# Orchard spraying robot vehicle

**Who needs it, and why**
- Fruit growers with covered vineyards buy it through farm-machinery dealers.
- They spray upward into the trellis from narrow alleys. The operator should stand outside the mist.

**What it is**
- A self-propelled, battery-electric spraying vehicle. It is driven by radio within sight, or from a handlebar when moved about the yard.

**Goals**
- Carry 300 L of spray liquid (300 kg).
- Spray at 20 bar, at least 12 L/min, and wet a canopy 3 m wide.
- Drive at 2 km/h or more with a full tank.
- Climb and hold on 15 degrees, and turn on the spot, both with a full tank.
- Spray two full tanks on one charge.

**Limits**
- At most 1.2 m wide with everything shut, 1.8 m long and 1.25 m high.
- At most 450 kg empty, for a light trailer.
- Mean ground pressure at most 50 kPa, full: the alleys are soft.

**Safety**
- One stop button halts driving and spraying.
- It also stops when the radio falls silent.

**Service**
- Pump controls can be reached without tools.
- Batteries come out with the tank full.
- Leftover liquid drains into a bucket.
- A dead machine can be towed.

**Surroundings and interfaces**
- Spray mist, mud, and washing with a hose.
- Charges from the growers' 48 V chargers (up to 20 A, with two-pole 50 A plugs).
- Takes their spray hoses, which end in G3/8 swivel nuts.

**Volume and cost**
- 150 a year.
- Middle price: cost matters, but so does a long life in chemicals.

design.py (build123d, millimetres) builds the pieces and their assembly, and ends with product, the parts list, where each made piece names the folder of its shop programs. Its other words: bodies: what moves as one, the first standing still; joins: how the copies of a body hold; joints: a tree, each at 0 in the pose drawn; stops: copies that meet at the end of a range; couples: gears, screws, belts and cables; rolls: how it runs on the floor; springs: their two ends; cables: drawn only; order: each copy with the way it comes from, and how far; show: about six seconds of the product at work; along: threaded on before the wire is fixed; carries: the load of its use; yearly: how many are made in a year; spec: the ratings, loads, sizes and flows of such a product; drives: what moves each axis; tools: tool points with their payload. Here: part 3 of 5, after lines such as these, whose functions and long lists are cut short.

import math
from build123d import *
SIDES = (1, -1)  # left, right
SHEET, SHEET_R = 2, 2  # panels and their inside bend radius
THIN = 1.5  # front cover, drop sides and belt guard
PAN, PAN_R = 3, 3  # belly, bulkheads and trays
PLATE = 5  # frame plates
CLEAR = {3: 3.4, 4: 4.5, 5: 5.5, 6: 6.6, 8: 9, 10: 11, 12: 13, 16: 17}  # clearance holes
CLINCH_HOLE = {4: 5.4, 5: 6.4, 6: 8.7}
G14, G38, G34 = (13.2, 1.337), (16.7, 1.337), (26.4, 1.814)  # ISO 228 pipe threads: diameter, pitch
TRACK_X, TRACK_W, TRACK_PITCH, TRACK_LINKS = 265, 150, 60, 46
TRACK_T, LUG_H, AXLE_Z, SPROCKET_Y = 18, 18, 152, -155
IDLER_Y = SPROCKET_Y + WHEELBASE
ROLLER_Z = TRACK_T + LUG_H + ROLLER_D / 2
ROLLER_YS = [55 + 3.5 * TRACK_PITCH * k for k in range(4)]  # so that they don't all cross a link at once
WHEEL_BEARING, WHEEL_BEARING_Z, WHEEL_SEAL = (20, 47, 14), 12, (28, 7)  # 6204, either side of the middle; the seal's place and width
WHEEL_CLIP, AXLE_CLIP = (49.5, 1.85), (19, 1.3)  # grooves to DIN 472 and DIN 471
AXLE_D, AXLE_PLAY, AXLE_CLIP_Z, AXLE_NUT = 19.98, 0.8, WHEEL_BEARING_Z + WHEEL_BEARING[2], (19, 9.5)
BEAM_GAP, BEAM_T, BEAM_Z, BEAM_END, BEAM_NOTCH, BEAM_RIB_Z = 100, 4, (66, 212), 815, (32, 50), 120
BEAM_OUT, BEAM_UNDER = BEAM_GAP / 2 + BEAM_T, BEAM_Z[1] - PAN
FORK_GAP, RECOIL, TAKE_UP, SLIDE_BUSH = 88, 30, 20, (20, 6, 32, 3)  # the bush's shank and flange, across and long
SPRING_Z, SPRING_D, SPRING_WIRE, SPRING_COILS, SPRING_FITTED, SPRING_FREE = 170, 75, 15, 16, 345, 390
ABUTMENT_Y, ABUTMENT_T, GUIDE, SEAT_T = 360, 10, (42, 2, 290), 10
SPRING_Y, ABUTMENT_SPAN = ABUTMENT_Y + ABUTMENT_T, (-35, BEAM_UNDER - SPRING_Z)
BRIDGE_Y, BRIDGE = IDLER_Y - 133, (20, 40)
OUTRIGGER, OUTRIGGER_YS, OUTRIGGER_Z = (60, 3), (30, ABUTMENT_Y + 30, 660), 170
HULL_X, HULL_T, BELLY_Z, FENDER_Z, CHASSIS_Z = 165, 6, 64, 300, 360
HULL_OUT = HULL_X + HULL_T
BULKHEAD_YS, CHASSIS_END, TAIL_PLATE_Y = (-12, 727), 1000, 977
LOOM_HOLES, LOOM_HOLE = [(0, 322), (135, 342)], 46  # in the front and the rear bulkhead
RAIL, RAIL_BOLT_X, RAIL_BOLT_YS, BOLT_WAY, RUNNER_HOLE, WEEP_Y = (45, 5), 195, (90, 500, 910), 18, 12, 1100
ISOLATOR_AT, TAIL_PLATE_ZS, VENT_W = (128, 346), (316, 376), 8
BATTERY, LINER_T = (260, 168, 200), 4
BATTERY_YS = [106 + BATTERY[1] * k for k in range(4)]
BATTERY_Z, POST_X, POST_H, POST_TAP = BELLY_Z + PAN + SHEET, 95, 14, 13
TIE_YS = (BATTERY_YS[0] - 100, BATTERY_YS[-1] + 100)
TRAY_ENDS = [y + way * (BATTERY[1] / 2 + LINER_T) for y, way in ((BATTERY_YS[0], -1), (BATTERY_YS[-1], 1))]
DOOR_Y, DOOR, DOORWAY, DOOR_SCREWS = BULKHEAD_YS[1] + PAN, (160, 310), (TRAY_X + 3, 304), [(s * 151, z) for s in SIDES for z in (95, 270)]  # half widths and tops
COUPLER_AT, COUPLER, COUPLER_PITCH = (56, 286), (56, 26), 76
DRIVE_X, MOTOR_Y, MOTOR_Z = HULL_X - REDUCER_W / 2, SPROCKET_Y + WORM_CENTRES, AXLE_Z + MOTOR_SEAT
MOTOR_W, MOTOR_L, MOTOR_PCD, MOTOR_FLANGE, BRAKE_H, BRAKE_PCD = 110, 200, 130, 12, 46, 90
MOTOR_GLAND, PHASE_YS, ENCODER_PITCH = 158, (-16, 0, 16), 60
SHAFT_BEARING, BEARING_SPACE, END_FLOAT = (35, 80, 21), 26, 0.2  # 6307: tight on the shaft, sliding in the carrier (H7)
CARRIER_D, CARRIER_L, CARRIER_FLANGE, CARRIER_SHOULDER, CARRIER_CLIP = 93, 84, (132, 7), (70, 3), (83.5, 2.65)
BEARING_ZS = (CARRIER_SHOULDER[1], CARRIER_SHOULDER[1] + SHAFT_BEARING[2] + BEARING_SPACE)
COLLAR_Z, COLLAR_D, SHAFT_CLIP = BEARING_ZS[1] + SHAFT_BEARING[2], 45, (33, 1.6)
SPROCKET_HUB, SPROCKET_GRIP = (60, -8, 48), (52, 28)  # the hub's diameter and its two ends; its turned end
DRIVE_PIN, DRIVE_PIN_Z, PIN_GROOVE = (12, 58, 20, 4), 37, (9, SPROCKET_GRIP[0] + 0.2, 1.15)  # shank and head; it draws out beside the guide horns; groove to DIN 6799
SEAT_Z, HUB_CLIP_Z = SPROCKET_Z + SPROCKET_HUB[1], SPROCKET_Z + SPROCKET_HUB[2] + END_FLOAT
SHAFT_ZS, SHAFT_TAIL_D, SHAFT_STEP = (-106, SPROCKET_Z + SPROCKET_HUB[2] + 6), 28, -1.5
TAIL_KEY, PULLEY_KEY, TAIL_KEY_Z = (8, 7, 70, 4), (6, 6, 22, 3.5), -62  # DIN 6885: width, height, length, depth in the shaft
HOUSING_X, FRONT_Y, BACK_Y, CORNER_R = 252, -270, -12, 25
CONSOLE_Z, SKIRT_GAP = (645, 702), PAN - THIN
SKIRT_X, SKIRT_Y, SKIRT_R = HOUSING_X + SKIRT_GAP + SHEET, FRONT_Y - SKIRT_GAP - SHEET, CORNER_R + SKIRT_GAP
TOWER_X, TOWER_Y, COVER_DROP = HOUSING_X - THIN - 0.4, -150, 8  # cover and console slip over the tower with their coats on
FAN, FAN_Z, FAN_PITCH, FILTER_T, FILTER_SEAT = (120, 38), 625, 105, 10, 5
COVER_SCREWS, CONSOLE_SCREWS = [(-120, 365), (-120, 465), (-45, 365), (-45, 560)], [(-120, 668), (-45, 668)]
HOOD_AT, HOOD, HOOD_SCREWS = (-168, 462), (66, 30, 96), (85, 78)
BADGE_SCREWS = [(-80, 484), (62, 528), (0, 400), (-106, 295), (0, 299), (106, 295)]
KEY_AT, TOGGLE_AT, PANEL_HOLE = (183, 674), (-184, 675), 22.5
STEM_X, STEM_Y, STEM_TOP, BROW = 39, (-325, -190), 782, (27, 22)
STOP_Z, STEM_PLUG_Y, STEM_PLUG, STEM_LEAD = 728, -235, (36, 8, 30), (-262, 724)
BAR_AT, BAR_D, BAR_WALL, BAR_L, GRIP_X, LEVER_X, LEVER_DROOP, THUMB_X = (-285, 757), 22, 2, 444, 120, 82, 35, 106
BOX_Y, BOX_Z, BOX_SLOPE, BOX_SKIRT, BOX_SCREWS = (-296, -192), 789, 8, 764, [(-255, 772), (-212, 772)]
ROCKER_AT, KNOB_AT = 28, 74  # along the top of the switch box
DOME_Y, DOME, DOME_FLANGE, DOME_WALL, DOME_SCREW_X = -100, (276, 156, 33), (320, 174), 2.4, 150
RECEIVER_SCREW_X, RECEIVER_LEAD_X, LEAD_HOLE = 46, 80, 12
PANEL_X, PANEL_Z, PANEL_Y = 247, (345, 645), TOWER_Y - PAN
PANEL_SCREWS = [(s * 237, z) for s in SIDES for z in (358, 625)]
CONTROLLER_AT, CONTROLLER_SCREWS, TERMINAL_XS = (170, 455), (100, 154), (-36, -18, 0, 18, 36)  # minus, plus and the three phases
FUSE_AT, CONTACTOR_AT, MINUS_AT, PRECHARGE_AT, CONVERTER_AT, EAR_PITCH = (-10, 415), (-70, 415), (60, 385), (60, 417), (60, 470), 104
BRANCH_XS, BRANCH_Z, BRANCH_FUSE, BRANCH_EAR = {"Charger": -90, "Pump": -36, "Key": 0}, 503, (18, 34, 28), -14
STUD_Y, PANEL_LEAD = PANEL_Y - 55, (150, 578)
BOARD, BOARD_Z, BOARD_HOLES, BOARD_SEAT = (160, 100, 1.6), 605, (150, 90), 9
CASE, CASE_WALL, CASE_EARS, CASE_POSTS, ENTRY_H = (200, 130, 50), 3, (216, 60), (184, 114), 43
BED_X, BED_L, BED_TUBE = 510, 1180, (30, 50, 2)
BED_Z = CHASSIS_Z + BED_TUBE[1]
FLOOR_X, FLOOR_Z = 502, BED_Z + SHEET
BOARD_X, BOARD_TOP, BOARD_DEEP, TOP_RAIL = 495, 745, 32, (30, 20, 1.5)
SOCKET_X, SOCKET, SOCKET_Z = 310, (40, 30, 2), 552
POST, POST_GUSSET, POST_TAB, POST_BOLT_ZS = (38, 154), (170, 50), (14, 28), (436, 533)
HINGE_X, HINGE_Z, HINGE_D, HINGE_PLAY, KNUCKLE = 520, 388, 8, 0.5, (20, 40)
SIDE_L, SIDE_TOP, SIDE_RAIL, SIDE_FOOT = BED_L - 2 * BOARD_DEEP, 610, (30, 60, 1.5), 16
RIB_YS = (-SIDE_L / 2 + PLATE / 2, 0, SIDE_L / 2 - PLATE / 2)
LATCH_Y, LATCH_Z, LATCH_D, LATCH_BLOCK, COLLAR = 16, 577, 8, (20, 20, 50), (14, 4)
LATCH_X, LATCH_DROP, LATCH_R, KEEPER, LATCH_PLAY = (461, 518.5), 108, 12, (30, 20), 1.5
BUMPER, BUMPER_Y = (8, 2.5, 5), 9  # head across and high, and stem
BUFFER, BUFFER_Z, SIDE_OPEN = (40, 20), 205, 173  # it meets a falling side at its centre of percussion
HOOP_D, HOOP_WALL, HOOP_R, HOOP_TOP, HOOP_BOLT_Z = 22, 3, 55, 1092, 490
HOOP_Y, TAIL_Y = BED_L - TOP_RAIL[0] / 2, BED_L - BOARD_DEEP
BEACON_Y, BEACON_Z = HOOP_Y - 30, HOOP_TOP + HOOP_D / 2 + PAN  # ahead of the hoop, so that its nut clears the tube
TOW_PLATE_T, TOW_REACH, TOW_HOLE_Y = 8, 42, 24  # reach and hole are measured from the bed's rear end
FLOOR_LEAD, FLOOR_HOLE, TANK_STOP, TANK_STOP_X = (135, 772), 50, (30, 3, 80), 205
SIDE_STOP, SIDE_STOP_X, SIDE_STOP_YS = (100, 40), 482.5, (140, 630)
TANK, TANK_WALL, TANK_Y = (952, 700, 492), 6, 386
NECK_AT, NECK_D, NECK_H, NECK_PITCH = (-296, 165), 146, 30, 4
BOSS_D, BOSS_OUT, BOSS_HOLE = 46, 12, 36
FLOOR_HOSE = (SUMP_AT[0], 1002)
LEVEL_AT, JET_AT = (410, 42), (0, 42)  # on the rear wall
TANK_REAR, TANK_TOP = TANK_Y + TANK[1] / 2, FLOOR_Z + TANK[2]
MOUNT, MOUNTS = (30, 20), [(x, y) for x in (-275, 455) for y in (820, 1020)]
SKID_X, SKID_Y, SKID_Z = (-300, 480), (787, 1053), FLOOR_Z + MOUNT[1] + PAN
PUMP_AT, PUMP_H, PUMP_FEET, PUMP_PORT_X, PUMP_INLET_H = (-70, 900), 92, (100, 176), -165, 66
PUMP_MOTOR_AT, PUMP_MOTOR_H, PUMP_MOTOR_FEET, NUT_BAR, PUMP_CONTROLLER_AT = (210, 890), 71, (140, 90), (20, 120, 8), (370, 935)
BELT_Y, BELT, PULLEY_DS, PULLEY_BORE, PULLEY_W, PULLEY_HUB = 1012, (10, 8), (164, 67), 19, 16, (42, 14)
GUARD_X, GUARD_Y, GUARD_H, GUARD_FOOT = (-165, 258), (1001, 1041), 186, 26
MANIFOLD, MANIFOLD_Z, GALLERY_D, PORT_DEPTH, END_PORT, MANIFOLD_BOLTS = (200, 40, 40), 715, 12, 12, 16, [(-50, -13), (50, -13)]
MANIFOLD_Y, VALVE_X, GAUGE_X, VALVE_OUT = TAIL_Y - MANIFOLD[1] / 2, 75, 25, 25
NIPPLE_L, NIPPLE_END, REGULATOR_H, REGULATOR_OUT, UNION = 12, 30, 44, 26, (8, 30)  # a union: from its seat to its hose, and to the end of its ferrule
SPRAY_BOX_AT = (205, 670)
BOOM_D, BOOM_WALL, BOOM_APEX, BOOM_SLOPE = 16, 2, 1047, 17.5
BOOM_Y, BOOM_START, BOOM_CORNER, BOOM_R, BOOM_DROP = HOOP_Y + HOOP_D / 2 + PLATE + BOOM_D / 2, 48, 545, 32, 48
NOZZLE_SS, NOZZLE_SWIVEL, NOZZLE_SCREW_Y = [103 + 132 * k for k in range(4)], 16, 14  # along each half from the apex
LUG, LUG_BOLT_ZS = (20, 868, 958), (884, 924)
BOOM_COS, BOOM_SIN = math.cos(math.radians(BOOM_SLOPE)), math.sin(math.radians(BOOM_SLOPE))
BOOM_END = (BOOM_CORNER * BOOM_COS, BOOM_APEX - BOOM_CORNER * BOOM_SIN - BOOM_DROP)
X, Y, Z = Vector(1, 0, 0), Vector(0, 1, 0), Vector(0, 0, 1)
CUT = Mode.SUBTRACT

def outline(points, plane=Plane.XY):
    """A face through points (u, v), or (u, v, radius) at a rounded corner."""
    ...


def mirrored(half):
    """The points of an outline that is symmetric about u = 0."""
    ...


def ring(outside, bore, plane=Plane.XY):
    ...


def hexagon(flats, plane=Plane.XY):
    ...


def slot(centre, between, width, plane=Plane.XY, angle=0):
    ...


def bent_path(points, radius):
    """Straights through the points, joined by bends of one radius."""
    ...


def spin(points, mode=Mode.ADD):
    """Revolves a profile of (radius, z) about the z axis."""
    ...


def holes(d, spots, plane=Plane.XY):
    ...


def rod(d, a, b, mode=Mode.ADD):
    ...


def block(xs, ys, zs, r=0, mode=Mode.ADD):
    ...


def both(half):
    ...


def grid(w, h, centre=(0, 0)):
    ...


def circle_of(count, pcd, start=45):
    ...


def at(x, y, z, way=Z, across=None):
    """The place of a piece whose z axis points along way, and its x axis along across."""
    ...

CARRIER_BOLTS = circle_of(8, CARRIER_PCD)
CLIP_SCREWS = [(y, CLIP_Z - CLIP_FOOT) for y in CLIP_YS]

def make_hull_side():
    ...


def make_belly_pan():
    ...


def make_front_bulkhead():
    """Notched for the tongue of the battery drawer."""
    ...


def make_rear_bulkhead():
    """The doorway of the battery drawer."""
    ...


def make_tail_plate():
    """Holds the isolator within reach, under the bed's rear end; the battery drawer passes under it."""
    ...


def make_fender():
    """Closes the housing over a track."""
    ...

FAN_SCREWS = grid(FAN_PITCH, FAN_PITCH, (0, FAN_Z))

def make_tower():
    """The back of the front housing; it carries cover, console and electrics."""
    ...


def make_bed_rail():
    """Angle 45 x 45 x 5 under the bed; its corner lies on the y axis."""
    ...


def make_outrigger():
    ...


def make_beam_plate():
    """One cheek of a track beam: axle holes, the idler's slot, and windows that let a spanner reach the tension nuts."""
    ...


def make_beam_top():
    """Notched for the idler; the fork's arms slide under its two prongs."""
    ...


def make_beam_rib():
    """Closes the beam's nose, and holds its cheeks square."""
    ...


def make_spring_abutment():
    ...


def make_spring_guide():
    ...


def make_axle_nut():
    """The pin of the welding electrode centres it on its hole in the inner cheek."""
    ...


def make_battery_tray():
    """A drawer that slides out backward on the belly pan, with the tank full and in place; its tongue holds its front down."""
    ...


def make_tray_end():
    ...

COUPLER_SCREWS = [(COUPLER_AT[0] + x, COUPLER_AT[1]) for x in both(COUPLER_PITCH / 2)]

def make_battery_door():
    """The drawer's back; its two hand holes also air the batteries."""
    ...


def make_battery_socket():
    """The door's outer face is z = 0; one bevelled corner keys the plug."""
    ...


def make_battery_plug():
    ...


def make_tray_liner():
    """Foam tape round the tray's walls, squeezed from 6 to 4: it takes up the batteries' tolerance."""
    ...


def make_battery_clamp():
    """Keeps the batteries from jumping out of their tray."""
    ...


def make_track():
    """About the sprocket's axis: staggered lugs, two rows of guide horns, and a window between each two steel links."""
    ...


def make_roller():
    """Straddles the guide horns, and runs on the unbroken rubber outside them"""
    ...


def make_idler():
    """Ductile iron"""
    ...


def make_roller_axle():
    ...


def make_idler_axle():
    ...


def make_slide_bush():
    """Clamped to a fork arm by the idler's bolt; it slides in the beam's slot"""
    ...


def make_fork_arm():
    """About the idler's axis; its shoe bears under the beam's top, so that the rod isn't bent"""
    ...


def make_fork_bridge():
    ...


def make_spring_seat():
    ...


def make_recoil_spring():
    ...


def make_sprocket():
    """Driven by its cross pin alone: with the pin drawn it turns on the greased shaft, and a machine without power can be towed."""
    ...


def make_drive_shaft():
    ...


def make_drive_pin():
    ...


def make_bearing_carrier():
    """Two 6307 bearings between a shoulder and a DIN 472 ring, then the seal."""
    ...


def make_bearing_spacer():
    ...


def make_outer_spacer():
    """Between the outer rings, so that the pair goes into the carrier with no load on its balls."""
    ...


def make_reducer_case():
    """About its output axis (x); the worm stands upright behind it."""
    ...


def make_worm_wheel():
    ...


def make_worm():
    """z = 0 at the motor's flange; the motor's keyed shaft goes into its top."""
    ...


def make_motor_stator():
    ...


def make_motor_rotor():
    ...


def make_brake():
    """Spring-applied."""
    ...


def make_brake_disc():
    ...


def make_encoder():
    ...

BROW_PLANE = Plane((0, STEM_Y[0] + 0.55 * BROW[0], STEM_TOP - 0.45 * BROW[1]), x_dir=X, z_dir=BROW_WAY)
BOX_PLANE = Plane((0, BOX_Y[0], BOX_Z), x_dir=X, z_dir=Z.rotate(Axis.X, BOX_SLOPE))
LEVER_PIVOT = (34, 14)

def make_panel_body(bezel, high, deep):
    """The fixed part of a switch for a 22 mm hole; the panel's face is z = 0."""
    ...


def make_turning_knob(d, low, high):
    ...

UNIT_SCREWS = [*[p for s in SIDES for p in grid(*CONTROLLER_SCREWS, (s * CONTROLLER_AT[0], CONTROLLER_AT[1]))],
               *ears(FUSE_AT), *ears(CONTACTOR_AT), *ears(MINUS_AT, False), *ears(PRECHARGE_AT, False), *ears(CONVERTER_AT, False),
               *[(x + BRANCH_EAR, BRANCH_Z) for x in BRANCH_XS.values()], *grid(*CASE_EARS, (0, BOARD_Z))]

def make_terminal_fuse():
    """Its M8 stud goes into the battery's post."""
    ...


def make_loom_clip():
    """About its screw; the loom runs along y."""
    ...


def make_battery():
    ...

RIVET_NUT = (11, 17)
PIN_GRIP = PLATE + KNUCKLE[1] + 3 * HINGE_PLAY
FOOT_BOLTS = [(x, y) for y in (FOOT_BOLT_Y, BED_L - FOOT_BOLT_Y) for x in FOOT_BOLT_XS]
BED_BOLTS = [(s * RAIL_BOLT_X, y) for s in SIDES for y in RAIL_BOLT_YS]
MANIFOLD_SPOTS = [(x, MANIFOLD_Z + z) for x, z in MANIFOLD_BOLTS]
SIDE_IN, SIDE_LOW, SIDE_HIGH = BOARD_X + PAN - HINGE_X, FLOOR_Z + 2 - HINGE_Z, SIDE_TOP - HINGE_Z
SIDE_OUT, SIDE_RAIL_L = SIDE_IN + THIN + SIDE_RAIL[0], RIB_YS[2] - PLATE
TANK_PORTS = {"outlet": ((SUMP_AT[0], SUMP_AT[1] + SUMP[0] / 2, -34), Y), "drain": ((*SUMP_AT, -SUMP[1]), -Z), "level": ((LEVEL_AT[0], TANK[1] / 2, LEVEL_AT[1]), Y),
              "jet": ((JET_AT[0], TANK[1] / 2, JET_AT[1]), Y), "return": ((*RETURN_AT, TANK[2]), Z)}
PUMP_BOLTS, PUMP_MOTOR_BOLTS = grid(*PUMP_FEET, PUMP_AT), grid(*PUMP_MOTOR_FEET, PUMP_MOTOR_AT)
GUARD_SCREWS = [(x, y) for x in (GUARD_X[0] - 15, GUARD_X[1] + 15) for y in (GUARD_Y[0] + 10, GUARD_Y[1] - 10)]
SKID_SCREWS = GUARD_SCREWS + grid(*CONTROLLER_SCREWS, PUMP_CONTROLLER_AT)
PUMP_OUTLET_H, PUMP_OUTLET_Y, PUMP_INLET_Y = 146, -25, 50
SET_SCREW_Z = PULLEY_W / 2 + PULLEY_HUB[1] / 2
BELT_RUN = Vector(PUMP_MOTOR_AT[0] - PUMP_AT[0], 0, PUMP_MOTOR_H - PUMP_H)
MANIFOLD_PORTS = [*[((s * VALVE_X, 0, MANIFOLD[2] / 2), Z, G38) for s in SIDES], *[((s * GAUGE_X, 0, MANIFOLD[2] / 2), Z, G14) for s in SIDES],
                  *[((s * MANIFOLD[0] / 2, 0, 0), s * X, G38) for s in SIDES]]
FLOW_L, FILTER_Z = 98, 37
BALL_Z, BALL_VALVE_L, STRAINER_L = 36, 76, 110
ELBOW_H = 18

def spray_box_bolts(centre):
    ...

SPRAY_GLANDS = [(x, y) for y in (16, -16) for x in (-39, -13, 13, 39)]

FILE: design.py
def make_spray_box():
    with BuildPart() as piece:
        block(both(74), both(12), (0, 4), 5)
        block(both(54), both(36), (0, 44), 6)
        for x, y in SPRAY_GLANDS:
            rod(15, (x, y, 44), (x, y, 56))
        holes(CLEAR[6], spray_box_bolts((0, 0)))
    return piece.part


def make_hose(points, bore=10, d=17, radius=42):
    path = bent_path(points, radius)
    with BuildPart() as piece:
        sweep(ring(d, bore, Plane(points[0], z_dir=Vector(points[1]) - Vector(points[0]))), path)
    return piece.part


def make_hose_clip(d):
    """Worm drive; its screw stands on the +x side."""
    with BuildPart() as piece:
        extrude(ring(d + 1.4, d), 9)
        rod(8, (d / 2 + 4.2, -10, 4.5), (d / 2 + 4.2, 10, 4.5))
    return piece.part


# ---------------------------------------------------------------- boom; its origin is the apex of the centre line

def on_boom(s):
    return Vector(s * BOOM_COS, 0, -s * BOOM_SIN)


BOOM_UP = Vector(BOOM_SIN, 0, BOOM_COS)
APEX_R, NOZZLE_HOLE = 48, 7


def make_boom_apex():
    """Solid, so that it parts the two sections."""
    start = on_boom(BOOM_START)
    path = bent_path([start, (0, 0, 0), (-start.X, 0, start.Z)], APEX_R)
    with BuildPart() as piece:
        sweep(ring(BOOM_D, 0, Plane(start, z_dir=start)), path)
    return piece.part


def make_boom_pipe():
    start, corner = on_boom(BOOM_START), on_boom(BOOM_CORNER)
    path = bent_path([start, corner, corner - Z * BOOM_DROP], BOOM_R)
    with BuildPart() as piece:
        sweep(ring(BOOM_D, BOOM_D - 2 * BOOM_WALL, Plane(start, z_dir=start)), path)
        for s in NOZZLE_SS:
            rod(NOZZLE_HOLE, on_boom(s), on_boom(s) + BOOM_UP * BOOM_D, CUT)
    return piece.part


TAIL_ZS, TAIL_BORE = (-5, 6, 9, 20), 8  # its spigot's end, the thread's relief, and its seat


def make_hose_tail():
    """G3/8 with a 60 degree cone (BS 5200), for the swivel nut of a hose"""
    (start, collar, relief, end), r, bore = TAIL_ZS, G38[0] / 2, TAIL_BORE / 2
    with BuildPart() as piece:
        spin([(bore, start), (5.9, start), (5.9, 0), (r, 0), (r, collar), (7.2, collar), (7.2, relief), (r, relief), (r, end - 0.8), (r - 0.8, end), (7, end),
              (bore, end - (7 - bore) / math.tan(math.radians(30)))])
    return piece.part


def make_boom_lug():
    w, low, high = LUG
    with BuildPart() as piece:
        extrude(outline(mirrored([(w / 2, low, 4), (w / 2, high, 4)]), Plane.XZ), -PLATE)
        holes(CLEAR[6], [(0, z) for z in LUG_BOLT_ZS], Plane.XZ)
    return piece.part


def make_nozzle_saddle():
    """On the pipe (x); the head swivels on its rear side."""
    z = NOZZLE_SWIVEL
    with BuildPart() as piece:
        block(both(13), both(19), (1, 10), 5)
        rod(15, (0, -12, z), (0, 19, z))
        block(both(7), both(10), (8, z))
        holes(BOOM_D, [(0, 0)], Plane.YZ)
        rod(NOZZLE_HOLE - 0.2, (0, 0, 5.5), (0, 0, 9))  # its inlet stands in the pipe's hole
        rod(5, (0, 0, 0), (0, 0, z + 2), CUT)
        rod(4, (0, 0, z - 0.4), (0, 19, z - 0.4), CUT)
        rod(9.1, (0, 6, z), (0, 19, z), CUT)
        for y in both(NOZZLE_SCREW_Y):
            rod(4, (0, y, 0), (0, y, 10), CUT)
    return piece.part


def make_nozzle_strap():
    with BuildPart() as piece:
        block(both(9), both(19), (-7, -1), 4)
        extrude(outline(mirrored([(10, -6), (9, -17, 5)]), Plane.YZ), 8, both=True)
        holes(BOOM_D, [(0, 0)], Plane.YZ)
        holes(CLEAR[4], [(0, y) for y in both(NOZZLE_SCREW_Y)])
    return piece.part


def make_nozzle_head():
    """About its swivel (y); a hollow-cone tip."""
    with BuildPart() as piece:
        rod(9, (0, 6.1, 0), (0, 20, 0))
        rod(14, (0, 19.1, 0), (0, 34, 0))
        rod(10, (0, 27, 0), (0, 27, 15))
        extrude(Pos(0, 27, 8) * hexagon(12), 5)
        rod(6, (0, 6, 0), (0, 30, 0), CUT)
        rod(5, (0, 27, 0), (0, 27, 13), CUT)
        rod(1.3, (0, 27, 0), (0, 27, 15), CUT)
    return piece.part


# ---------------------------------------------------------------- standard parts

HEADS = {"ISO4762": {4: (7, 4), 5: (8.5, 5), 6: (10, 6), 8: (13, 8), 10: (16, 10)}, "ISO7380": {4: (7.6, 2.2), 5: (9.5, 2.75), 6: (10.5, 3.3)},
         "ISO7045": {3: (5.6, 2.4)}, "ISO4017": {6: (10, 4), 8: (13, 5.3), 12: (18, 7.5)}}
NUTS = {4: (7, 3.2, 5), 6: (10, 5.2, 7), 8: (13, 6.8, 9.2), 10: (17, 8, 0), 12: (18, 10.8, 14.4), 16: (24, 14.8, 19.6), 22: (27, 6, 0)}  # flats, height, height with nylon insert


def make_screw(standard, m, length):
    d, h = HEADS[standard][m]
    with BuildPart() as piece:
        rod(m, (0, 0, -length), (0, 0, 0))
        if standard == "ISO4017":
            extrude(hexagon(d), h)
        else:
            spin([(0, 0), (d / 2, 0), *([(d / 2, 0.9 * h), (0.45 * d, h)] if standard == "ISO4762" else [(d / 2, 0.2 * h), (0.4 * d, 0.65 * h), (0.22 * d, h)]), (0, h)])
            extrude(hexagon(m * (0.8 if standard == "ISO4762" else 0.55), Plane.XY.offset(h)), -0.55 * h, mode=CUT)
    return piece.part


def make_nut(m, high=None, nylon=False):
    flats, h, over = NUTS[m]
    with BuildPart() as piece:
        extrude(hexagon(flats), high or h)
        if nylon:
            rod(0.92 * flats, (0, 0, h), (0, 0, over))
        holes(m, [(0, 0)])
    return piece.part


def make_ring(d, bore, high):
    with BuildPart() as piece:
        extrude(ring(d, bore), high)
    return piece.part


def make_race(d, bore, high, seat):
    """A ring of a bearing, chamfered at the diameter of its seat."""
    with BuildPart() as piece:
        extrude(ring(d, bore), high)
        chamfer(piece.edges().filter_by(GeomType.CIRCLE).filter_by(lambda e: abs(2 * e.radius - seat) < 0.01), 0.8)
    return piece.part


def make_stud(m, length):
    with BuildPart() as piece:
        rod(m, (0, 0, -length), (0, 0, 0))
    return piece.part


def make_clinch_nut(m):
    d, h = {4: (7.9, 2), 5: (8.7, 2), 6: (11, 4)}[m]
    with BuildPart() as piece:
        spin([(m / 2, -0.9), (CLINCH_HOLE[m] / 2, -0.9), (CLINCH_HOLE[m] / 2, 0), (d / 2, 0), (d / 2, h), (m / 2, h)])
    return piece.part


def make_circlip(d, bore, thick, gap):
    with BuildPart() as piece:
        extrude(ring(d, bore), thick)
        block((0, d), both(gap / 2), (0, thick), mode=CUT)
    return piece.part


def make_parallel_key(key):
    """Lies along z, on x = 0."""
    with BuildPart() as piece:
        extrude(slot((0, 0), key[2] - key[0], key[0], Plane.YZ, 90), key[1])
    return piece.part


def make_grommet(hole, wall):
    r, lip = hole / 2, 2 if hole > 25 else 1
    with BuildPart() as piece:
        spin([(r - 2, -lip), (r + lip, -lip), (r + lip, 0), (r, 0), (r, wall), (r + lip, wall), (r + lip, wall + lip), (r - 2, wall + lip)])
    return piece.part


# ---------------------------------------------------------------- where every copy lies

def shifted(places, *offsets):
    return [p * Pos(0, 0, z) for p in places for z in offsets]


def turned_over(places, z):
    return [p * Pos(0, 0, z) * Rot(180, 0, 0) for p in places]


def paired(places, z):
    """Two at each place, back to back."""
    return [q for p in places for q in (*shifted([p], z), *turned_over([p], -z))]


def spread(places, spots, z):
    return [p * Pos(u, v, z) for p in places for u, v in spots]


def upright(spots, z, way=Z):
    return [at(x, y, z, way) for x, y in spots]


def facing(spots, y, way=-Y):
    return [at(x, y, z, way) for x, z in spots]


def flanks(spots, x, way=1):
    return [at(s * x, y, z, way * s * X) for s in SIDES for y, z in spots]


def swung(s):
    return Rot(0, 0, 90 - 90 * s)


HERE = [Location()]
HUBS = [at(s * HULL_OUT, SPROCKET_Y, AXLE_Z, s * X) for s in SIDES]
DRIVE_PINS = [at(s * (TRACK_X + DRIVE_PIN_Z), SPROCKET_Y, AXLE_Z + SPROCKET_GRIP[0] / 2, Z, -s * X) for s in SIDES]
MOTORS = [Pos(s * DRIVE_X, MOTOR_Y, MOTOR_Z) * swung(s) for s in SIDES]
ROLLERS = [at(s * TRACK_X, y, ROLLER_Z, s * X) for s in SIDES for y in ROLLER_YS]
IDLERS = [at(s * TRACK_X, IDLER_Y, AXLE_Z, s * X) for s in SIDES]
RODS = [at(s * TRACK_X, 0, SPRING_Z, Y) for s in SIDES]
CLIPS = [at(HULL_X, y, z, -X, Z) for y, z in CLIP_SCREWS]
ENDS = [Location(), Pos(0, BED_L, 0) * Rot(0, 0, 180)]
CORNERS = [e * Pos(0, LATCH_Y, 0) * swung(s) for e in ENDS for s in SIDES]
LATCHES = [c * at(0, 0, LATCH_Z, X) for c in CORNERS]
DROP_SIDES = [Pos(s * HINGE_X, BED_L / 2, HINGE_Z) * swung(s) for s in SIDES]
HINGES = [d * at(0, y - way * (PLATE / 2 + HINGE_PLAY), 0, way * Y) for d in DROP_SIDES for y, way in zip(RIB_YS, (1, 1, -1))]
KEEPERS = [(d * Pos(LATCH_X[1] - HINGE_X - (LATCH_D + PLATE) / 2 - LATCH_PLAY, k * SIDE_L / 2, LATCH_Z - HINGE_Z - 21), k) for d in DROP_SIDES for k in (-1, 1)]
BUFFERS = flanks([(BED_L / 2, BUFFER_Z)], BED_X)
DROOP = (-Y).rotate(Axis.X, LEVER_DROOP)
PERCHES = [at(s * LEVER_X, *BAR_AT, s * X, DROOP) for s in SIDES]
THUMB = [at(THUMB_X, *BAR_AT, X, Z)]
STOP, KEY = [at(0, STEM_Y[0], STOP_Z, -Y)], facing([KEY_AT], SKIRT_Y)
KNOB, ISOLATOR = [BOX_PLANE.location * Pos(0, KNOB_AT)], facing([ISOLATOR_AT], TAIL_PLATE_Y + PAN, Y)
HOOD_PLACE, SOCKET_PLACE = facing([HOOD_AT], FRONT_Y), facing([(HOOD_AT[0], HOOD_AT[1] - 12)], FRONT_Y)
CASES = facing([(0, BOARD_Z)], PANEL_Y)
STEM_PLUGS = upright([(0, STEM_PLUG_Y)], CONSOLE_Z[1])
DOME_SCREWS, RECEIVER_SCREWS = [(s * DOME_SCREW_X, DOME_Y) for s in SIDES], [(0, DOME_Y + s * RECEIVER_SCREW_X) for s in SIDES]
NECK = Pos(NECK_AT[0], TANK_Y + NECK_AT[1], TANK_TOP + NECK_H)
BOSSES = [Pos(0, TANK_Y, FLOOR_Z) * at(*mouth, way, across) for (mouth, way), across in zip(TANK_PORTS.values(), (-Z, -X, Z, Z, Y))]
OUTLET, DRAIN, LEVEL, JET, RETURN = shifted(BOSSES, BOSS_OUT)
PULLEYS = [at(PUMP_AT[0], BELT_Y, SKID_Z + PUMP_H, Y), at(PUMP_MOTOR_AT[0], BELT_Y, SKID_Z + PUMP_MOTOR_H, Y)]
BLOCK = Pos(0, MANIFOLD_Y, MANIFOLD_Z)
PORTS = [BLOCK * at(*mouth, way, across) for (mouth, way, _), across in zip(MANIFOLD_PORTS, (X, -X, X, X, Z, Z))]
LINE_FILTER = at(-MANIFOLD[0] / 2 - FLOW_L, MANIFOLD_Y, MANIFOLD_Z, -X, -Y)
RELIEF = Pos(PUMP_AT[0] + PUMP_PORT_X, PUMP_AT[1] + PUMP_OUTLET_Y, SKID_Z + PUMP_OUTLET_H)
TAILS = [at(s * BOOM_END[0], BOOM_Y, BOOM_END[1], -Z) for s in SIDES]
BOOM_HALVES = [Pos(0, BOOM_Y, BOOM_APEX) * swung(s) for s in SIDES]
NOZZLES = [at(s * on_boom(d).X, BOOM_Y, BOOM_APEX + on_boom(d).Z, (s * BOOM_SIN, 0, BOOM_COS), (BOOM_COS, 0, -s * BOOM_SIN)) for s in SIDES for d in NOZZLE_SS]
LUG_BOLTS, HOOP_BOLTS = [(s * SOCKET_X, z) for s in SIDES for z in LUG_BOLT_ZS], [(s * SOCKET_X, HOOP_BOLT_Z) for s in SIDES]
CLAMP_Z, SPRING_END = BATTERY_Z + BATTERY[2], SPRING_Y + SPRING_FITTED
LATCH_IN = BOARD_X - SHEET - LATCH_BLOCK[0]
BUSH_OUT = FORK_GAP / 2 + PLATE + SLIDE_BUSH[1] + SLIDE_BUSH[3]


def on_nipple(place, z):
    return place * at(NIPPLE_END, 0, z, X)


def from_union(k):
    return (UNIONS[k] * Pos(0, 0, UNION[0])).position


UNIONS = [RELIEF * Pos(0, 0, REGULATOR_H + NIPPLE_L), on_nipple(LINE_FILTER, FILTER_Z), on_nipple(RELIEF, REGULATOR_OUT), on_nipple(JET, ELBOW_H),
          *[place for tail, port in zip(TAILS, PORTS) for place in (tail * Pos(0, 0, TAIL_ZS[-1]), on_nipple(port, VALVE_OUT))]]
PUMP_PORT, INLET_Z, OUTLET_AT = RELIEF.position.X, SKID_Z + PUMP_INLET_H, OUTLET.position
BYPASS, ELBOW = RELIEF.position + Z * REGULATOR_OUT, RETURN.position + Z * ELBOW_H
SUCTION = [OUTLET_AT + Y * (BALL_VALVE_L + STRAINER_L + 1), (*FLOOR_HOSE, OUTLET_AT.Z), (*FLOOR_HOSE, INLET_Z), (PUMP_PORT, 1060, INLET_Z), (PUMP_PORT, PUMP_AT[1] + PUMP_INLET_Y + 1, INLET_Z)]
DELIVERY = [from_union(0), (PUMP_PORT, BYPASS.Y, MANIFOLD_Z), from_union(1)]
STIRRING = [from_union(2), BYPASS + X * 130, (JET_AT[0], from_union(3).Y, BYPASS.Z), from_union(3)]
SURPLUS = [BYPASS - Y * 17, BYPASS - Y * 98, (ELBOW.X, BYPASS.Y - 90, ELBOW.Z), ELBOW + Y * 12]


def boom_feed(k):
    """Hangs from the boom's end, and comes in round the tailboard."""
    s, top, valve = SIDES[k], from_union(4 + 2 * k), from_union(5 + 2 * k)
    low = top.Z - 70
    return [top, (top.X, top.Y, low), (top.X, TAIL_Y - 60, low), (s * 300, valve.Y, valve.Z), valve]


def near_ends(hose):
    ends = [(Vector(a), (Vector(b) - Vector(a)).normalized()) for a, b in (hose[:2], hose[:-3:-1])]
    return [at(*(end + 6 * way), way) for end, way in ends]


WHERE = {
    "Hull side": [Pos(s * (HULL_X + HULL_T / 2), 0, 0) for s in SIDES],
    "Belly pan": HERE,
    "Front bulkhead": [Pos(0, BULKHEAD_YS[0], 0)],
    "Rear bulkhead": [Pos(0, BULKHEAD_YS[1], 0)],
    "Tail plate": [Pos(0, TAIL_PLATE_Y, 0)],
    "Fender": [Pos(0, 0, FENDER_Z + PAN / 2) * Rot(0, 90 - 90 * s, 0) for s in SIDES],
    "Tower": HERE,
    "Bed rail": [Pos(s * HULL_OUT, CHASSIS_END / 2, CHASSIS_Z) * swung(s) * Rot(180, 0, 0) for s in SIDES],
    "Rail nut": upright(BED_BOLTS, CHASSIS_Z - RAIL[1], -Z),
    "Outrigger": flanks([(y, OUTRIGGER_Z) for y in OUTRIGGER_YS], HULL_OUT),
    "Beam plate": [Pos(s * (TRACK_X + k * (BEAM_OUT - BEAM_T / 2)), 0, 0) for s in SIDES for k in (-1, 1)],
    "Beam top": [Pos(s * TRACK_X, 0, BEAM_Z[1]) for s in SIDES],
    "Beam rib": [Pos(s * TRACK_X, 0, 0) for s in SIDES],
    "Spring abutment": [at(s * TRACK_X, SPRING_Y, SPRING_Z, -Y) for s in SIDES],
    "Spring guide": shifted(RODS, SPRING_Y),
    "Axle nut": turned_over(ROLLERS, -BEAM_OUT),
    "Battery tray": [Pos(0, 0, BELLY_Z + PAN)],
    "Tray end": [Pos(0, y, BELLY_Z + PAN) * swung(s) for y, s in zip(TRAY_ENDS, SIDES)],
    "Battery door": [Pos(0, DOOR_Y, 0)],
    "Door nut": facing(DOOR_SCREWS, BULKHEAD_YS[1]),
    "Door screw": facing(DOOR_SCREWS, DOOR_Y + SHEET, Y),
    "Tray liner": [Pos(0, 0, BELLY_Z + PAN)],
    "Pan nut": upright([(0, y) for y in TIE_YS], BATTERY_Z),
    "Battery": [Pos(0, y, BATTERY_Z) * Rot(0, 0, 180 * k) for k, y in enumerate(BATTERY_YS)],
    "Battery clamp": [Pos(0, 0, CLAMP_Z)],
    "Tie rod": upright([(0, y) for y in TIE_YS], BATTERY_Z + 219),
    "Tie nut": upright([(0, y) for y in TIE_YS], CLAMP_Z + SHEET),
    "Terminal fuse": upright([(POST_X, BATTERY_YS[-1])], CLAMP_Z + POST_H),
    "Battery socket": facing([COUPLER_AT], DOOR_Y + SHEET, Y),
    "Battery plug": facing([COUPLER_AT], DOOR_Y + SHEET, Y),
    "Coupler nut": facing(COUPLER_SCREWS, DOOR_Y),
    "Coupler screw": facing(COUPLER_SCREWS, DOOR_Y + SHEET + 4, Y),
    "Loom grommet": [at(x, y, z, Y) for (x, z), y in zip(LOOM_HOLES, BULKHEAD_YS)],
    "Loom clip": CLIPS,
    "Clip screw": shifted(CLIPS, 2),
    "Isolator": ISOLATOR,
    "Isolator knob": ISOLATOR,
    "Track": [Pos(s * TRACK_X, SPROCKET_Y, AXLE_Z) for s in SIDES],
    "Roller": ROLLERS,
    "Idler": IDLERS,
    "Wheel outer ring": paired(ROLLERS + IDLERS, WHEEL_BEARING_Z),
    "Wheel inner ring": paired(ROLLERS + IDLERS, WHEEL_BEARING_Z),
    "Wheel circlip": paired(ROLLERS + IDLERS, WHEEL_BEARING_Z - 1.75),
    "Axle circlip": paired(ROLLERS + IDLERS, AXLE_CLIP_Z + 0.1),
    "Wheel seal": paired(ROLLERS + IDLERS, WHEEL_SEAL[0]),
    "Roller axle": ROLLERS,
    "Roller bolt": shifted(ROLLERS, BEAM_OUT),
    "Idler axle": IDLERS,
    "Slide bush": paired(IDLERS, FORK_GAP / 2 + PLATE),
    "Idler bolt": shifted(IDLERS, BUSH_OUT),
    "Idler nut": turned_over(IDLERS, -BUSH_OUT),
    "Fork arm": [Pos(s * TRACK_X + k * (FORK_GAP + PLATE) / 2, IDLER_Y, AXLE_Z) for s in SIDES for k in SIDES],
    "Fork bridge": shifted(RODS, BRIDGE_Y),
    "Tension rod": shifted(RODS, BRIDGE_Y + BRIDGE[0] - 1),
    "Spring seat": shifted(RODS, SPRING_END),
    "Tension nut": shifted(RODS, SPRING_END + SEAT_T),
    "Jam nut": shifted(RODS, SPRING_END + SEAT_T + NUTS[16][1], BRIDGE_Y - 8),
    "Retainer nut": turned_over(RODS, ABUTMENT_Y),
    "Recoil spring": shifted(RODS, SPRING_Y),
    "Reducer case": [Pos(s * DRIVE_X, SPROCKET_Y, AXLE_Z) for s in SIDES],
    "Worm wheel": shifted(HUBS, DRIVE_X - HULL_OUT),
    "Worm": MOTORS,
    "Motor stator": MOTORS,
    "Motor rotor": MOTORS,
    "Motor bolt": spread(MOTORS, circle_of(4, MOTOR_PCD), MOTOR_FLANGE),
    "Brake": shifted(MOTORS, MOTOR_L),
    "Brake disc": shifted(MOTORS, MOTOR_L + 0.5),
    "Brake screw": spread(MOTORS, circle_of(3, BRAKE_PCD, 60), MOTOR_L + BRAKE_H),
    "Encoder": shifted(MOTORS, MOTOR_L + BRAKE_H),
    "Encoder screw": spread(MOTORS, [(0, y) for y in both(ENCODER_PITCH / 2)], MOTOR_L + BRAKE_H + 4),
    "Bearing carrier": HUBS,

    "Carrier bolt": spread(HUBS, CARRIER_BOLTS, CARRIER_FLANGE[1]),
    "Shaft outer ring": shifted(HUBS, *BEARING_ZS),
    "Shaft inner ring": shifted(HUBS, *BEARING_ZS),
    "Bearing spacer": shifted(HUBS, BEARING_ZS[1] - BEARING_SPACE),
    "Outer spacer": shifted(HUBS, BEARING_ZS[1] - BEARING_SPACE),
    "Shaft circlip": shifted(HUBS, BEARING_ZS[0] - 1.5, HUB_CLIP_Z),
    "Carrier circlip": shifted(HUBS, COLLAR_Z + END_FLOAT),
    "Shaft seal": shifted(HUBS, CARRIER_L - 9),
    "Drive shaft": HUBS,
    "Reducer key": spread(HUBS, [(SHAFT_TAIL_D / 2 - TAIL_KEY[3], 0)], TAIL_KEY_Z),
    "Sprocket": shifted(HUBS, TRACK_X - HULL_OUT),
    "Drive pin": DRIVE_PINS,
    "Pin clip": turned_over(DRIVE_PINS, -PIN_GROOVE[1]),
    "Electrics plate": [Pos(0, TOWER_Y, 0)],
    "Tower nut": flanks(COVER_SCREWS + CONSOLE_SCREWS, TOWER_X - SHEET, -1) + facing(PANEL_SCREWS, TOWER_Y + SHEET, Y),
    "Plate screw": facing(PANEL_SCREWS, PANEL_Y),
    "Plate nut": facing(UNIT_SCREWS, TOWER_Y, Y),
    "Unit screw": facing(UNIT_SCREWS, PANEL_Y - 4) + upright(SKID_SCREWS[4:], SKID_Z + 4),
    "Plate grommet": facing([(s * PANEL_LEAD[0], PANEL_LEAD[1]) for s in SIDES], TOWER_Y),
    "Motor controller": facing([(s * CONTROLLER_AT[0], CONTROLLER_AT[1]) for s in SIDES], PANEL_Y) + upright([PUMP_CONTROLLER_AT], SKID_Z),
    "Main fuse": facing([FUSE_AT], PANEL_Y),
    "Contactor": facing([CONTACTOR_AT], PANEL_Y),
    **{f"{branch} fuse": facing([(x, BRANCH_Z)], PANEL_Y) for branch, x in BRANCH_XS.items()},
    "Minus post": facing([MINUS_AT], PANEL_Y),
    "Precharge relay": facing([PRECHARGE_AT], PANEL_Y),
    "Converter": facing([CONVERTER_AT], PANEL_Y),
    "Board case": CASES,
    "Main board": shifted(CASES, BOARD_SEAT),
    "Board screw": spread(CASES, grid(*BOARD_HOLES), BOARD_SEAT + BOARD[2]),
    "Case lid": shifted(CASES, CASE[2]),
    "Lid screw": spread(CASES, grid(*CASE_POSTS), CASE[2] + CASE_WALL),
    "Fan": facing([(0, FAN_Z)], BACK_Y - SHEET),
    "Fan filter": facing([(0, FAN_Z)], BACK_Y, Y),
    "Fan screw": facing(FAN_SCREWS, BACK_Y + FILTER_SEAT, Y),
    "Fan nut": facing(FAN_SCREWS, BACK_Y - SHEET - FAN[1]),
    "Front cover": HERE,
    "Cover screw": flanks(COVER_SCREWS, HOUSING_X),
    "Socket hood": HOOD_PLACE,
    "Hood nut": facing(grid(*HOOD_SCREWS, HOOD_AT), FRONT_Y + THIN, Y),
    "Hood screw": spread(HOOD_PLACE, grid(*HOOD_SCREWS), SHEET),
    "Badge nut": facing(BADGE_SCREWS, FRONT_Y + THIN, Y),
    "Badge screw": facing(BADGE_SCREWS, FRONT_Y),
    "Charging socket": SOCKET_PLACE,
    "Socket nut": turned_over(spread(SOCKET_PLACE, [(x, 0) for x in both(10)], 0), -THIN),
    "Socket screw": spread(SOCKET_PLACE, [(x, 0) for x in both(10)], 16),
    "Socket grommet": facing([(HOOD_AT[0], HOOD_AT[1] + 30)], FRONT_Y, Y),
    "Console top": [Pos(0, 0, CONSOLE_Z[1])],
    "Console skirt": HERE,
    "Console pad": [Pos(s * (SKIRT_X - SHEET - PAN / 2), 0, 0) for s in SIDES],
    "Console screw": flanks(CONSOLE_SCREWS, SKIRT_X),
    "Stem plug": STEM_PLUGS,
    "Lead grommet": flanks([STEM_LEAD], STEM_X - SHEET) + upright([(RECEIVER_LEAD_X, DOME_Y)], CONSOLE_Z[1] - SHEET),
    "Radio dome": [Pos(0, DOME_Y, CONSOLE_Z[1])],
    "Dome nut": upright(DOME_SCREWS, CONSOLE_Z[1] - SHEET, -Z),
    "Dome screw": upright(DOME_SCREWS, CONSOLE_Z[1] + DOME_WALL),
    "Receiver": [Pos(0, DOME_Y, CONSOLE_Z[1])],
    "Receiver nut": upright(RECEIVER_SCREWS, CONSOLE_Z[1] - SHEET, -Z),
    "Receiver screw": upright(RECEIVER_SCREWS, CONSOLE_Z[1] + 4),
    "Stem cheek": [Pos(s * (STEM_X - SHEET / 2), 0, 0) for s in SIDES],
    "Stem back": HERE,
    "Stem face": HERE,
    "Stem nut": flanks(BOX_SCREWS, STEM_X - SHEET, -1),
    "Switch box": HERE,
    "Box screw": flanks(BOX_SCREWS, STEM_X + SHEET),
    "Handlebar": [at(0, *BAR_AT, X)],
    "Grip": flanks([BAR_AT], GRIP_X),
    "Lever perch": PERCHES,
    "Lever": spread(PERCHES, [(LEVER_PIVOT[0], 0)], LEVER_PIVOT[1]),
    "Thumb switch": THUMB,
    "Thumb button": THUMB,
    "Stop switch": STOP,
    "Stop button": STOP,
    "Key switch": KEY,
    "Switch key": KEY,
    "Speed pot": KNOB,
    "Speed knob": KNOB,
    "Panel nut": turned_over(STOP + KEY + KNOB, -SHEET) + turned_over(ISOLATOR, -PAN) + turned_over(STEM_PLUGS, -SHEET),
    "Battery gauge": [BROW_PLANE.location],
    "Rocker switch": [BOX_PLANE.location * Pos(0, ROCKER_AT) * Rot(0, 0, 90)],
    "Toggle switch": facing([TOGGLE_AT], SKIRT_Y),
    "Toggle nut": facing([TOGGLE_AT], SKIRT_Y),
    "Bed end tube": [e * Pos(0, 0, CHASSIS_Z) for e in ENDS],
    "Bed side tube": [Pos(s * BED_X, BED_L / 2, CHASSIS_Z) * Rot(0, 0, 90 * s) for s in SIDES],
    "Bed runner": [Pos(s * RAIL_BOLT_X, 0, CHASSIS_Z) for s in SIDES],
    "Bed bolt": upright(BED_BOLTS, CHASSIS_Z + BED_TUBE[2]),
    "Rivet nut": upright(FOOT_BOLTS, BED_Z - RIVET_NUT[1]) + shifted(BUFFERS, -RIVET_NUT[1]),
    "Bed floor": [Pos(0, 0, BED_Z)],
    "Floor grommet": upright([FLOOR_LEAD, FLOOR_HOSE], BED_Z),
    "Corner post": [e * Pos(s * (BOARD_X + PAN / 2), 0, FLOOR_Z) for e in ENDS for s in SIDES],
    "Tank stop": [Pos(s * TANK_STOP_X, TANK_REAR + 1, FLOOR_Z) for s in SIDES],
    "Side stop": [Pos(s * SIDE_STOP_X, y, FLOOR_Z) for s in SIDES for y in SIDE_STOP_YS],
    "Headboard": ENDS[:1],
    "Tailboard": ENDS[1:],
    "Top rail": [e * Pos(0, TOP_RAIL[0] / 2, BOARD_TOP - TOP_RAIL[1] / 2) for e in ENDS],
    "Hoop socket": [e * Pos(s * SOCKET_X, SOCKET[1] / 2, SOCKET_Z) for e in ENDS for s in SIDES],
    "Foot bolt": upright(FOOT_BOLTS, FLOOR_Z + SHEET),
    "Post bolt": [c * at(BOARD_X + PAN, 0, z, X) for c in CORNERS for z in POST_BOLT_ZS],
    "Post nut": [c * at(BOARD_X - SHEET, 0, z, -X) for c in CORNERS for z in POST_BOLT_ZS],
    "Latch block": [c * Pos(LATCH_IN + LATCH_BLOCK[0] / 2, 0, LATCH_Z) for c in CORNERS],
    "Latch handle": [c * Pos(LATCH_X[0], 0, LATCH_Z) for c in CORNERS],
    "Latch collar": shifted(LATCHES, BOARD_X),
    "Latch washer": shifted(LATCHES, LATCH_IN - 0.6),
    "Latch nut": turned_over(LATCHES, LATCH_IN - 0.7),
    "Side panel": DROP_SIDES,
    "Side rib": [d * Pos(0, y, 0) for d in DROP_SIDES for y in RIB_YS],
    "Side rail": [d * Pos(SIDE_OUT - SIDE_RAIL[0] / 2, y, SIDE_HIGH - SIDE_RAIL[1] / 2) for d in DROP_SIDES for y in both(RIB_YS[2] / 2)],
    "Keeper": [place * swung(k) for place, k in KEEPERS],
    "Latch bumper": [place * at(PLATE / 2, k * (BOARD_DEEP - BUMPER_Y), 0, X) for place, k in KEEPERS],
    "Buffer post": [Pos(s * (BED_X - BED_TUBE[0] / 2), BED_L / 2, BUFFER_Z) * swung(s) for s in SIDES],
    "Tow plate": [Pos(0, BED_L, CHASSIS_Z - TOW_PLATE_T)],
    "Side buffer": BUFFERS,
    "Hinge knuckle": shifted(HINGES, PLATE + 2 * HINGE_PLAY),
    "Hinge pin": HINGES,
    "Hinge clip": shifted(HINGES, PIN_GRIP + 0.05),
    "Hoop": [Pos(0, HOOP_Y, 0)],
    "Hoop spacer": facing(HOOP_BOLTS, TAIL_Y + SHEET, Y),
    "Hoop bolt": facing(HOOP_BOLTS, HOOP_Y + HOOP_D / 2, Y),
    "Hoop nut": facing(HOOP_BOLTS, TAIL_Y),
    "Beacon plate": [Pos(0, BEACON_Y, BEACON_Z - PAN)],
    "Beacon": upright([(0, BEACON_Y)], BEACON_Z),
    "Beacon nut": upright([(0, BEACON_Y)], BEACON_Z - PAN, -Z),
    "Tank": [Pos(0, TANK_Y, FLOOR_Z)],
    "Tank neck": shifted([NECK], -NECK_H),
    "Tank boss": BOSSES,
    "Fill basket": [NECK],
    "Tank cap": shifted([NECK], 2),
    "Ball valve": [OUTLET, DRAIN],
    "Valve handle": [OUTLET * Pos(0, 0, BALL_Z), DRAIN * Pos(0, 0, BALL_Z) * Rot(-90, 0, 0)],
    "Suction strainer": [OUTLET * Pos(0, 0, BALL_VALVE_L) * Rot(0, 0, -90)],
    "Level switch": [LEVEL],
    "Agitator": [JET],
    "Return elbow": [RETURN],
    "Pump skid": [Pos(0, 0, SKID_Z)],
    "Rubber mount": upright(MOUNTS, FLOOR_Z),
    "Mount nut": upright(MOUNTS, BED_Z, -Z) + upright(MOUNTS, SKID_Z),
    "Skid nut": upright(SKID_SCREWS, SKID_Z - PAN, -Z),
    "Pump body": upright([PUMP_AT], SKID_Z),
    "Pump crank": PULLEYS[:1],
    "Pump motor": upright([PUMP_MOTOR_AT], SKID_Z),
    "Pump rotor": PULLEYS[1:],
    "Pump bolt": upright(PUMP_BOLTS + PUMP_MOTOR_BOLTS, SKID_Z + 10),
    "Pump nut": upright(PUMP_BOLTS, SKID_Z - PAN, -Z),
    "Nut bar": upright([(PUMP_MOTOR_AT[0] + x, PUMP_MOTOR_AT[1]) for x in both(PUMP_MOTOR_FEET[0] / 2)], SKID_Z - PAN),
    "Pump pulley": PULLEYS[:1],
    "Motor pulley": PULLEYS[1:],
    "Pulley key": spread(PULLEYS, [(PULLEY_BORE / 2 - PULLEY_KEY[3], 0)], 7),
    "Pulley screw": [p * at(0, PULLEY_BORE / 2 + 10, SET_SCREW_Z, Y) for p in PULLEYS],
    "Belt": [at(*PULLEYS[0].position, Y, BELT_RUN)],
    "Belt guard": [Pos(0, 0, SKID_Z)],
    "Guard front": [Pos(0, GUARD_Y[0], SKID_Z)],
    "Guard back": [Pos(0, GUARD_Y[1] + THIN, SKID_Z)],
    "Guard screw": upright(GUARD_SCREWS, SKID_Z + THIN),
    "Manifold": [BLOCK],
    "Manifold bolt": facing(MANIFOLD_SPOTS, TAIL_Y - MANIFOLD[1]),
    "Tail nut": facing(MANIFOLD_SPOTS + spray_box_bolts(SPRAY_BOX_AT), TAIL_Y + SHEET, Y),
    "Section valve": PORTS[:2],
    "Pressure sensor": PORTS[2:3],
    "Pressure gauge": PORTS[3:4],
    "Regulator": [RELIEF],
    "Manifold plug": PORTS[4:5],
    "Flow sensor": PORTS[5:],
    "Line strainer": [LINE_FILTER],
    "Spray box": facing([SPRAY_BOX_AT], TAIL_Y),
    "Spray box bolt": facing(spray_box_bolts(SPRAY_BOX_AT), TAIL_Y - 4),
    "Boom apex": BOOM_HALVES[:1],
    "Boom pipe": BOOM_HALVES,
    "Hose tail": TAILS,
    "Boom lug": [Pos(s * SOCKET_X, HOOP_Y + HOOP_D / 2, 0) for s in SIDES],
    "Lug bolt": facing(LUG_BOLTS, BOOM_Y - BOOM_D / 2, Y),
    "Lug nut": facing(LUG_BOLTS, HOOP_Y - HOOP_D / 2),
    "Nozzle saddle": NOZZLES,
    "Nozzle strap": NOZZLES,
    "Nozzle head": shifted(NOZZLES, NOZZLE_SWIVEL),
    "Nozzle screw": turned_over(spread(NOZZLES, [(0, y) for y in both(NOZZLE_SCREW_Y)], 0), -7),
    **{name: HERE for name in ("Suction hose", "Delivery hose", "Agitator hose", "Return hose", "Left boom hose", "Right boom hose")},
    "Suction clip": near_ends(SUCTION),
    "Return clip": near_ends(SURPLUS),
    "Hose union": UNIONS,
}


def copies(name, piece):
    return [place * piece for place in WHERE[name]]


if __name__ == "__main__":
    assembly = Compound(children=[
        *copies("Hull side", make_hull_side()),  # Hull side
        *copies("Belly pan", make_belly_pan()),  # Belly pan
        *copies("Front bulkhead", make_front_bulkhead()),  # Front bulkhead
        *copies("Rear bulkhead", make_rear_bulkhead()),  # Rear bulkhead
        *copies("Tail plate", make_tail_plate()),  # Tail plate
        *copies("Fender", make_fender()),  # Fender
        *copies("Tower", make_tower()),  # Tower
        *copies("Bed rail", make_bed_rail()),  # Bed rail
        *copies("Outrigger", make_outrigger()),  # Outrigger
        *copies("Beam plate", make_beam_plate()),  # Beam plate
        *copies("Beam top", make_beam_top()),  # Beam top
        *copies("Beam rib", make_beam_rib()),  # Beam rib
        *copies("Spring abutment", make_spring_abutment()),  # Spring abutment
        *copies("Spring guide", make_spring_guide()),  # Spring guide
        *copies("Battery tray", make_battery_tray()),  # Battery tray
        *copies("Tray end", make_tray_end()),  # Tray end
        *copies("Battery door", make_battery_door()),  # Battery door
        *copies("Door nut", make_clinch_nut(6)),  # Door nut
        *copies("Door screw", make_screw("ISO4762", 6, 12)),  # Door screw
        *copies("Rail nut", make_nut(10, 8)),  # Rail nut
        *copies("Axle nut", make_axle_nut()),  # Axle nut
        *copies("Pan nut", make_nut(8, 6.5)),  # Pan nut
        *copies("Tray liner", make_tray_liner()),  # Tray liner
        *copies("Battery", make_battery()),  # Battery
        *copies("Battery clamp", make_battery_clamp()),  # Battery clamp
        *copies("Tie rod", make_stud(8, 220)),  # Tie rod
        *copies("Tie nut", make_nut(8, nylon=True)),  # Tie nut
        *copies("Terminal fuse", make_terminal_fuse()),  # Terminal fuse
        *copies("Battery socket", make_battery_socket()),  # Battery socket
        *copies("Battery plug", make_battery_plug()),  # Battery plug
        *copies("Coupler nut", make_clinch_nut(5)),  # Coupler nut
        *copies("Coupler screw", make_screw("ISO4762", 5, 12)),  # Coupler screw
        *copies("Loom grommet", make_grommet(LOOM_HOLE, PAN)),  # Loom grommet
        *copies("Loom clip", make_loom_clip()),  # Loom clip
        *copies("Clip screw", make_screw("ISO4762", 6, 8)),  # Clip screw
        *copies("Isolator", make_panel_body(50, 8, 40)),  # Isolator
        *copies("Isolator knob", make_turning_knob(44, 8.5, 28)),  # Isolator knob
        *copies("Track", make_track()),  # Track
        *copies("Roller", make_roller()),  # Roller
        *copies("Idler", make_idler()),  # Idler
        *copies("Wheel outer ring", make_race(47, 28.8, 14, 47)),  # Wheel outer ring
        *copies("Wheel inner ring", make_race(28.6, 20, 14, 20)),  # Wheel inner ring
        *copies("Wheel circlip", make_circlip(WHEEL_CLIP[0], 41.5, 1.75, 10)),  # Wheel circlip
        *copies("Axle circlip", make_circlip(23, AXLE_CLIP[0], 1.2, 4)),  # Axle circlip
        *copies("Wheel seal", make_ring(47, 20, WHEEL_SEAL[1])),  # Wheel seal
        *copies("Roller axle", make_roller_axle()),  # Roller axle
        *copies("Roller bolt", make_screw("ISO4017", 12, 120)),  # Roller bolt
        *copies("Idler axle", make_idler_axle()),  # Idler axle
        *copies("Slide bush", make_slide_bush()),  # Slide bush
        *copies("Idler bolt", make_screw("ISO4017", 12, 140)),  # Idler bolt
        *copies("Idler nut", make_nut(12, nylon=True)),  # Idler nut
        *copies("Fork arm", make_fork_arm()),  # Fork arm
        *copies("Fork bridge", make_fork_bridge()),  # Fork bridge
        *copies("Tension rod", make_stud(16, 500)),  # Tension rod
        *copies("Spring seat", make_spring_seat()),  # Spring seat
        *copies("Tension nut", make_nut(16)),  # Tension nut
        *copies("Jam nut", make_nut(16, 8)),  # Jam nut
        *copies("Retainer nut", make_nut(16, nylon=True)),  # Retainer nut
        *copies("Recoil spring", make_recoil_spring()),  # Recoil spring
        *copies("Reducer case", make_reducer_case()),  # Reducer case
        *copies("Worm wheel", make_worm_wheel()),  # Worm wheel
        *copies("Worm", make_worm()),  # Worm
        *copies("Motor stator", make_motor_stator()),  # Motor stator
        *copies("Motor rotor", make_motor_rotor()),  # Motor rotor
        *copies("Motor bolt", make_screw("ISO4762", 8, 25)),  # Motor bolt
        *copies("Brake", make_brake()),  # Brake
        *copies("Brake disc", make_brake_disc()),  # Brake disc
        *copies("Brake screw", make_screw("ISO4762", 5, 55)),  # Brake screw
        *copies("Encoder", make_encoder()),  # Encoder
        *copies("Encoder screw", make_screw("ISO4762", 4, 12)),  # Encoder screw
        *copies("Bearing carrier", make_bearing_carrier()),  # Bearing carrier
        *copies("Carrier bolt", make_screw("ISO4762", 8, 25)),  # Carrier bolt
        *copies("Shaft outer ring", make_race(80, 50.2, 21, 80)),  # Shaft outer ring
        *copies("Shaft inner ring", make_race(50, 35, 21, 35)),  # Shaft inner ring
        *copies("Bearing spacer", make_bearing_spacer()),  # Bearing spacer
        *copies("Outer spacer", make_outer_spacer()),  # Outer spacer
        *copies("Shaft circlip", make_circlip(41, SHAFT_CLIP[0], 1.5, 6)),  # Shaft circlip
        *copies("Carrier circlip", make_circlip(CARRIER_CLIP[0], 69, 2.5, 14)),  # Carrier circlip
        *copies("Shaft seal", make_ring(80.1, COLLAR_D, 8)),  # Shaft seal
        *copies("Drive shaft", make_drive_shaft()),  # Drive shaft
        *copies("Reducer key", make_parallel_key(TAIL_KEY)),  # Reducer key
        *copies("Sprocket", make_sprocket()),  # Sprocket
        *copies("Drive pin", make_drive_pin()),  # Drive pin
        *copies("Pin clip", make_circlip(18.5, PIN_GROOVE[0], 1.1, 7.6)),  # Pin clip
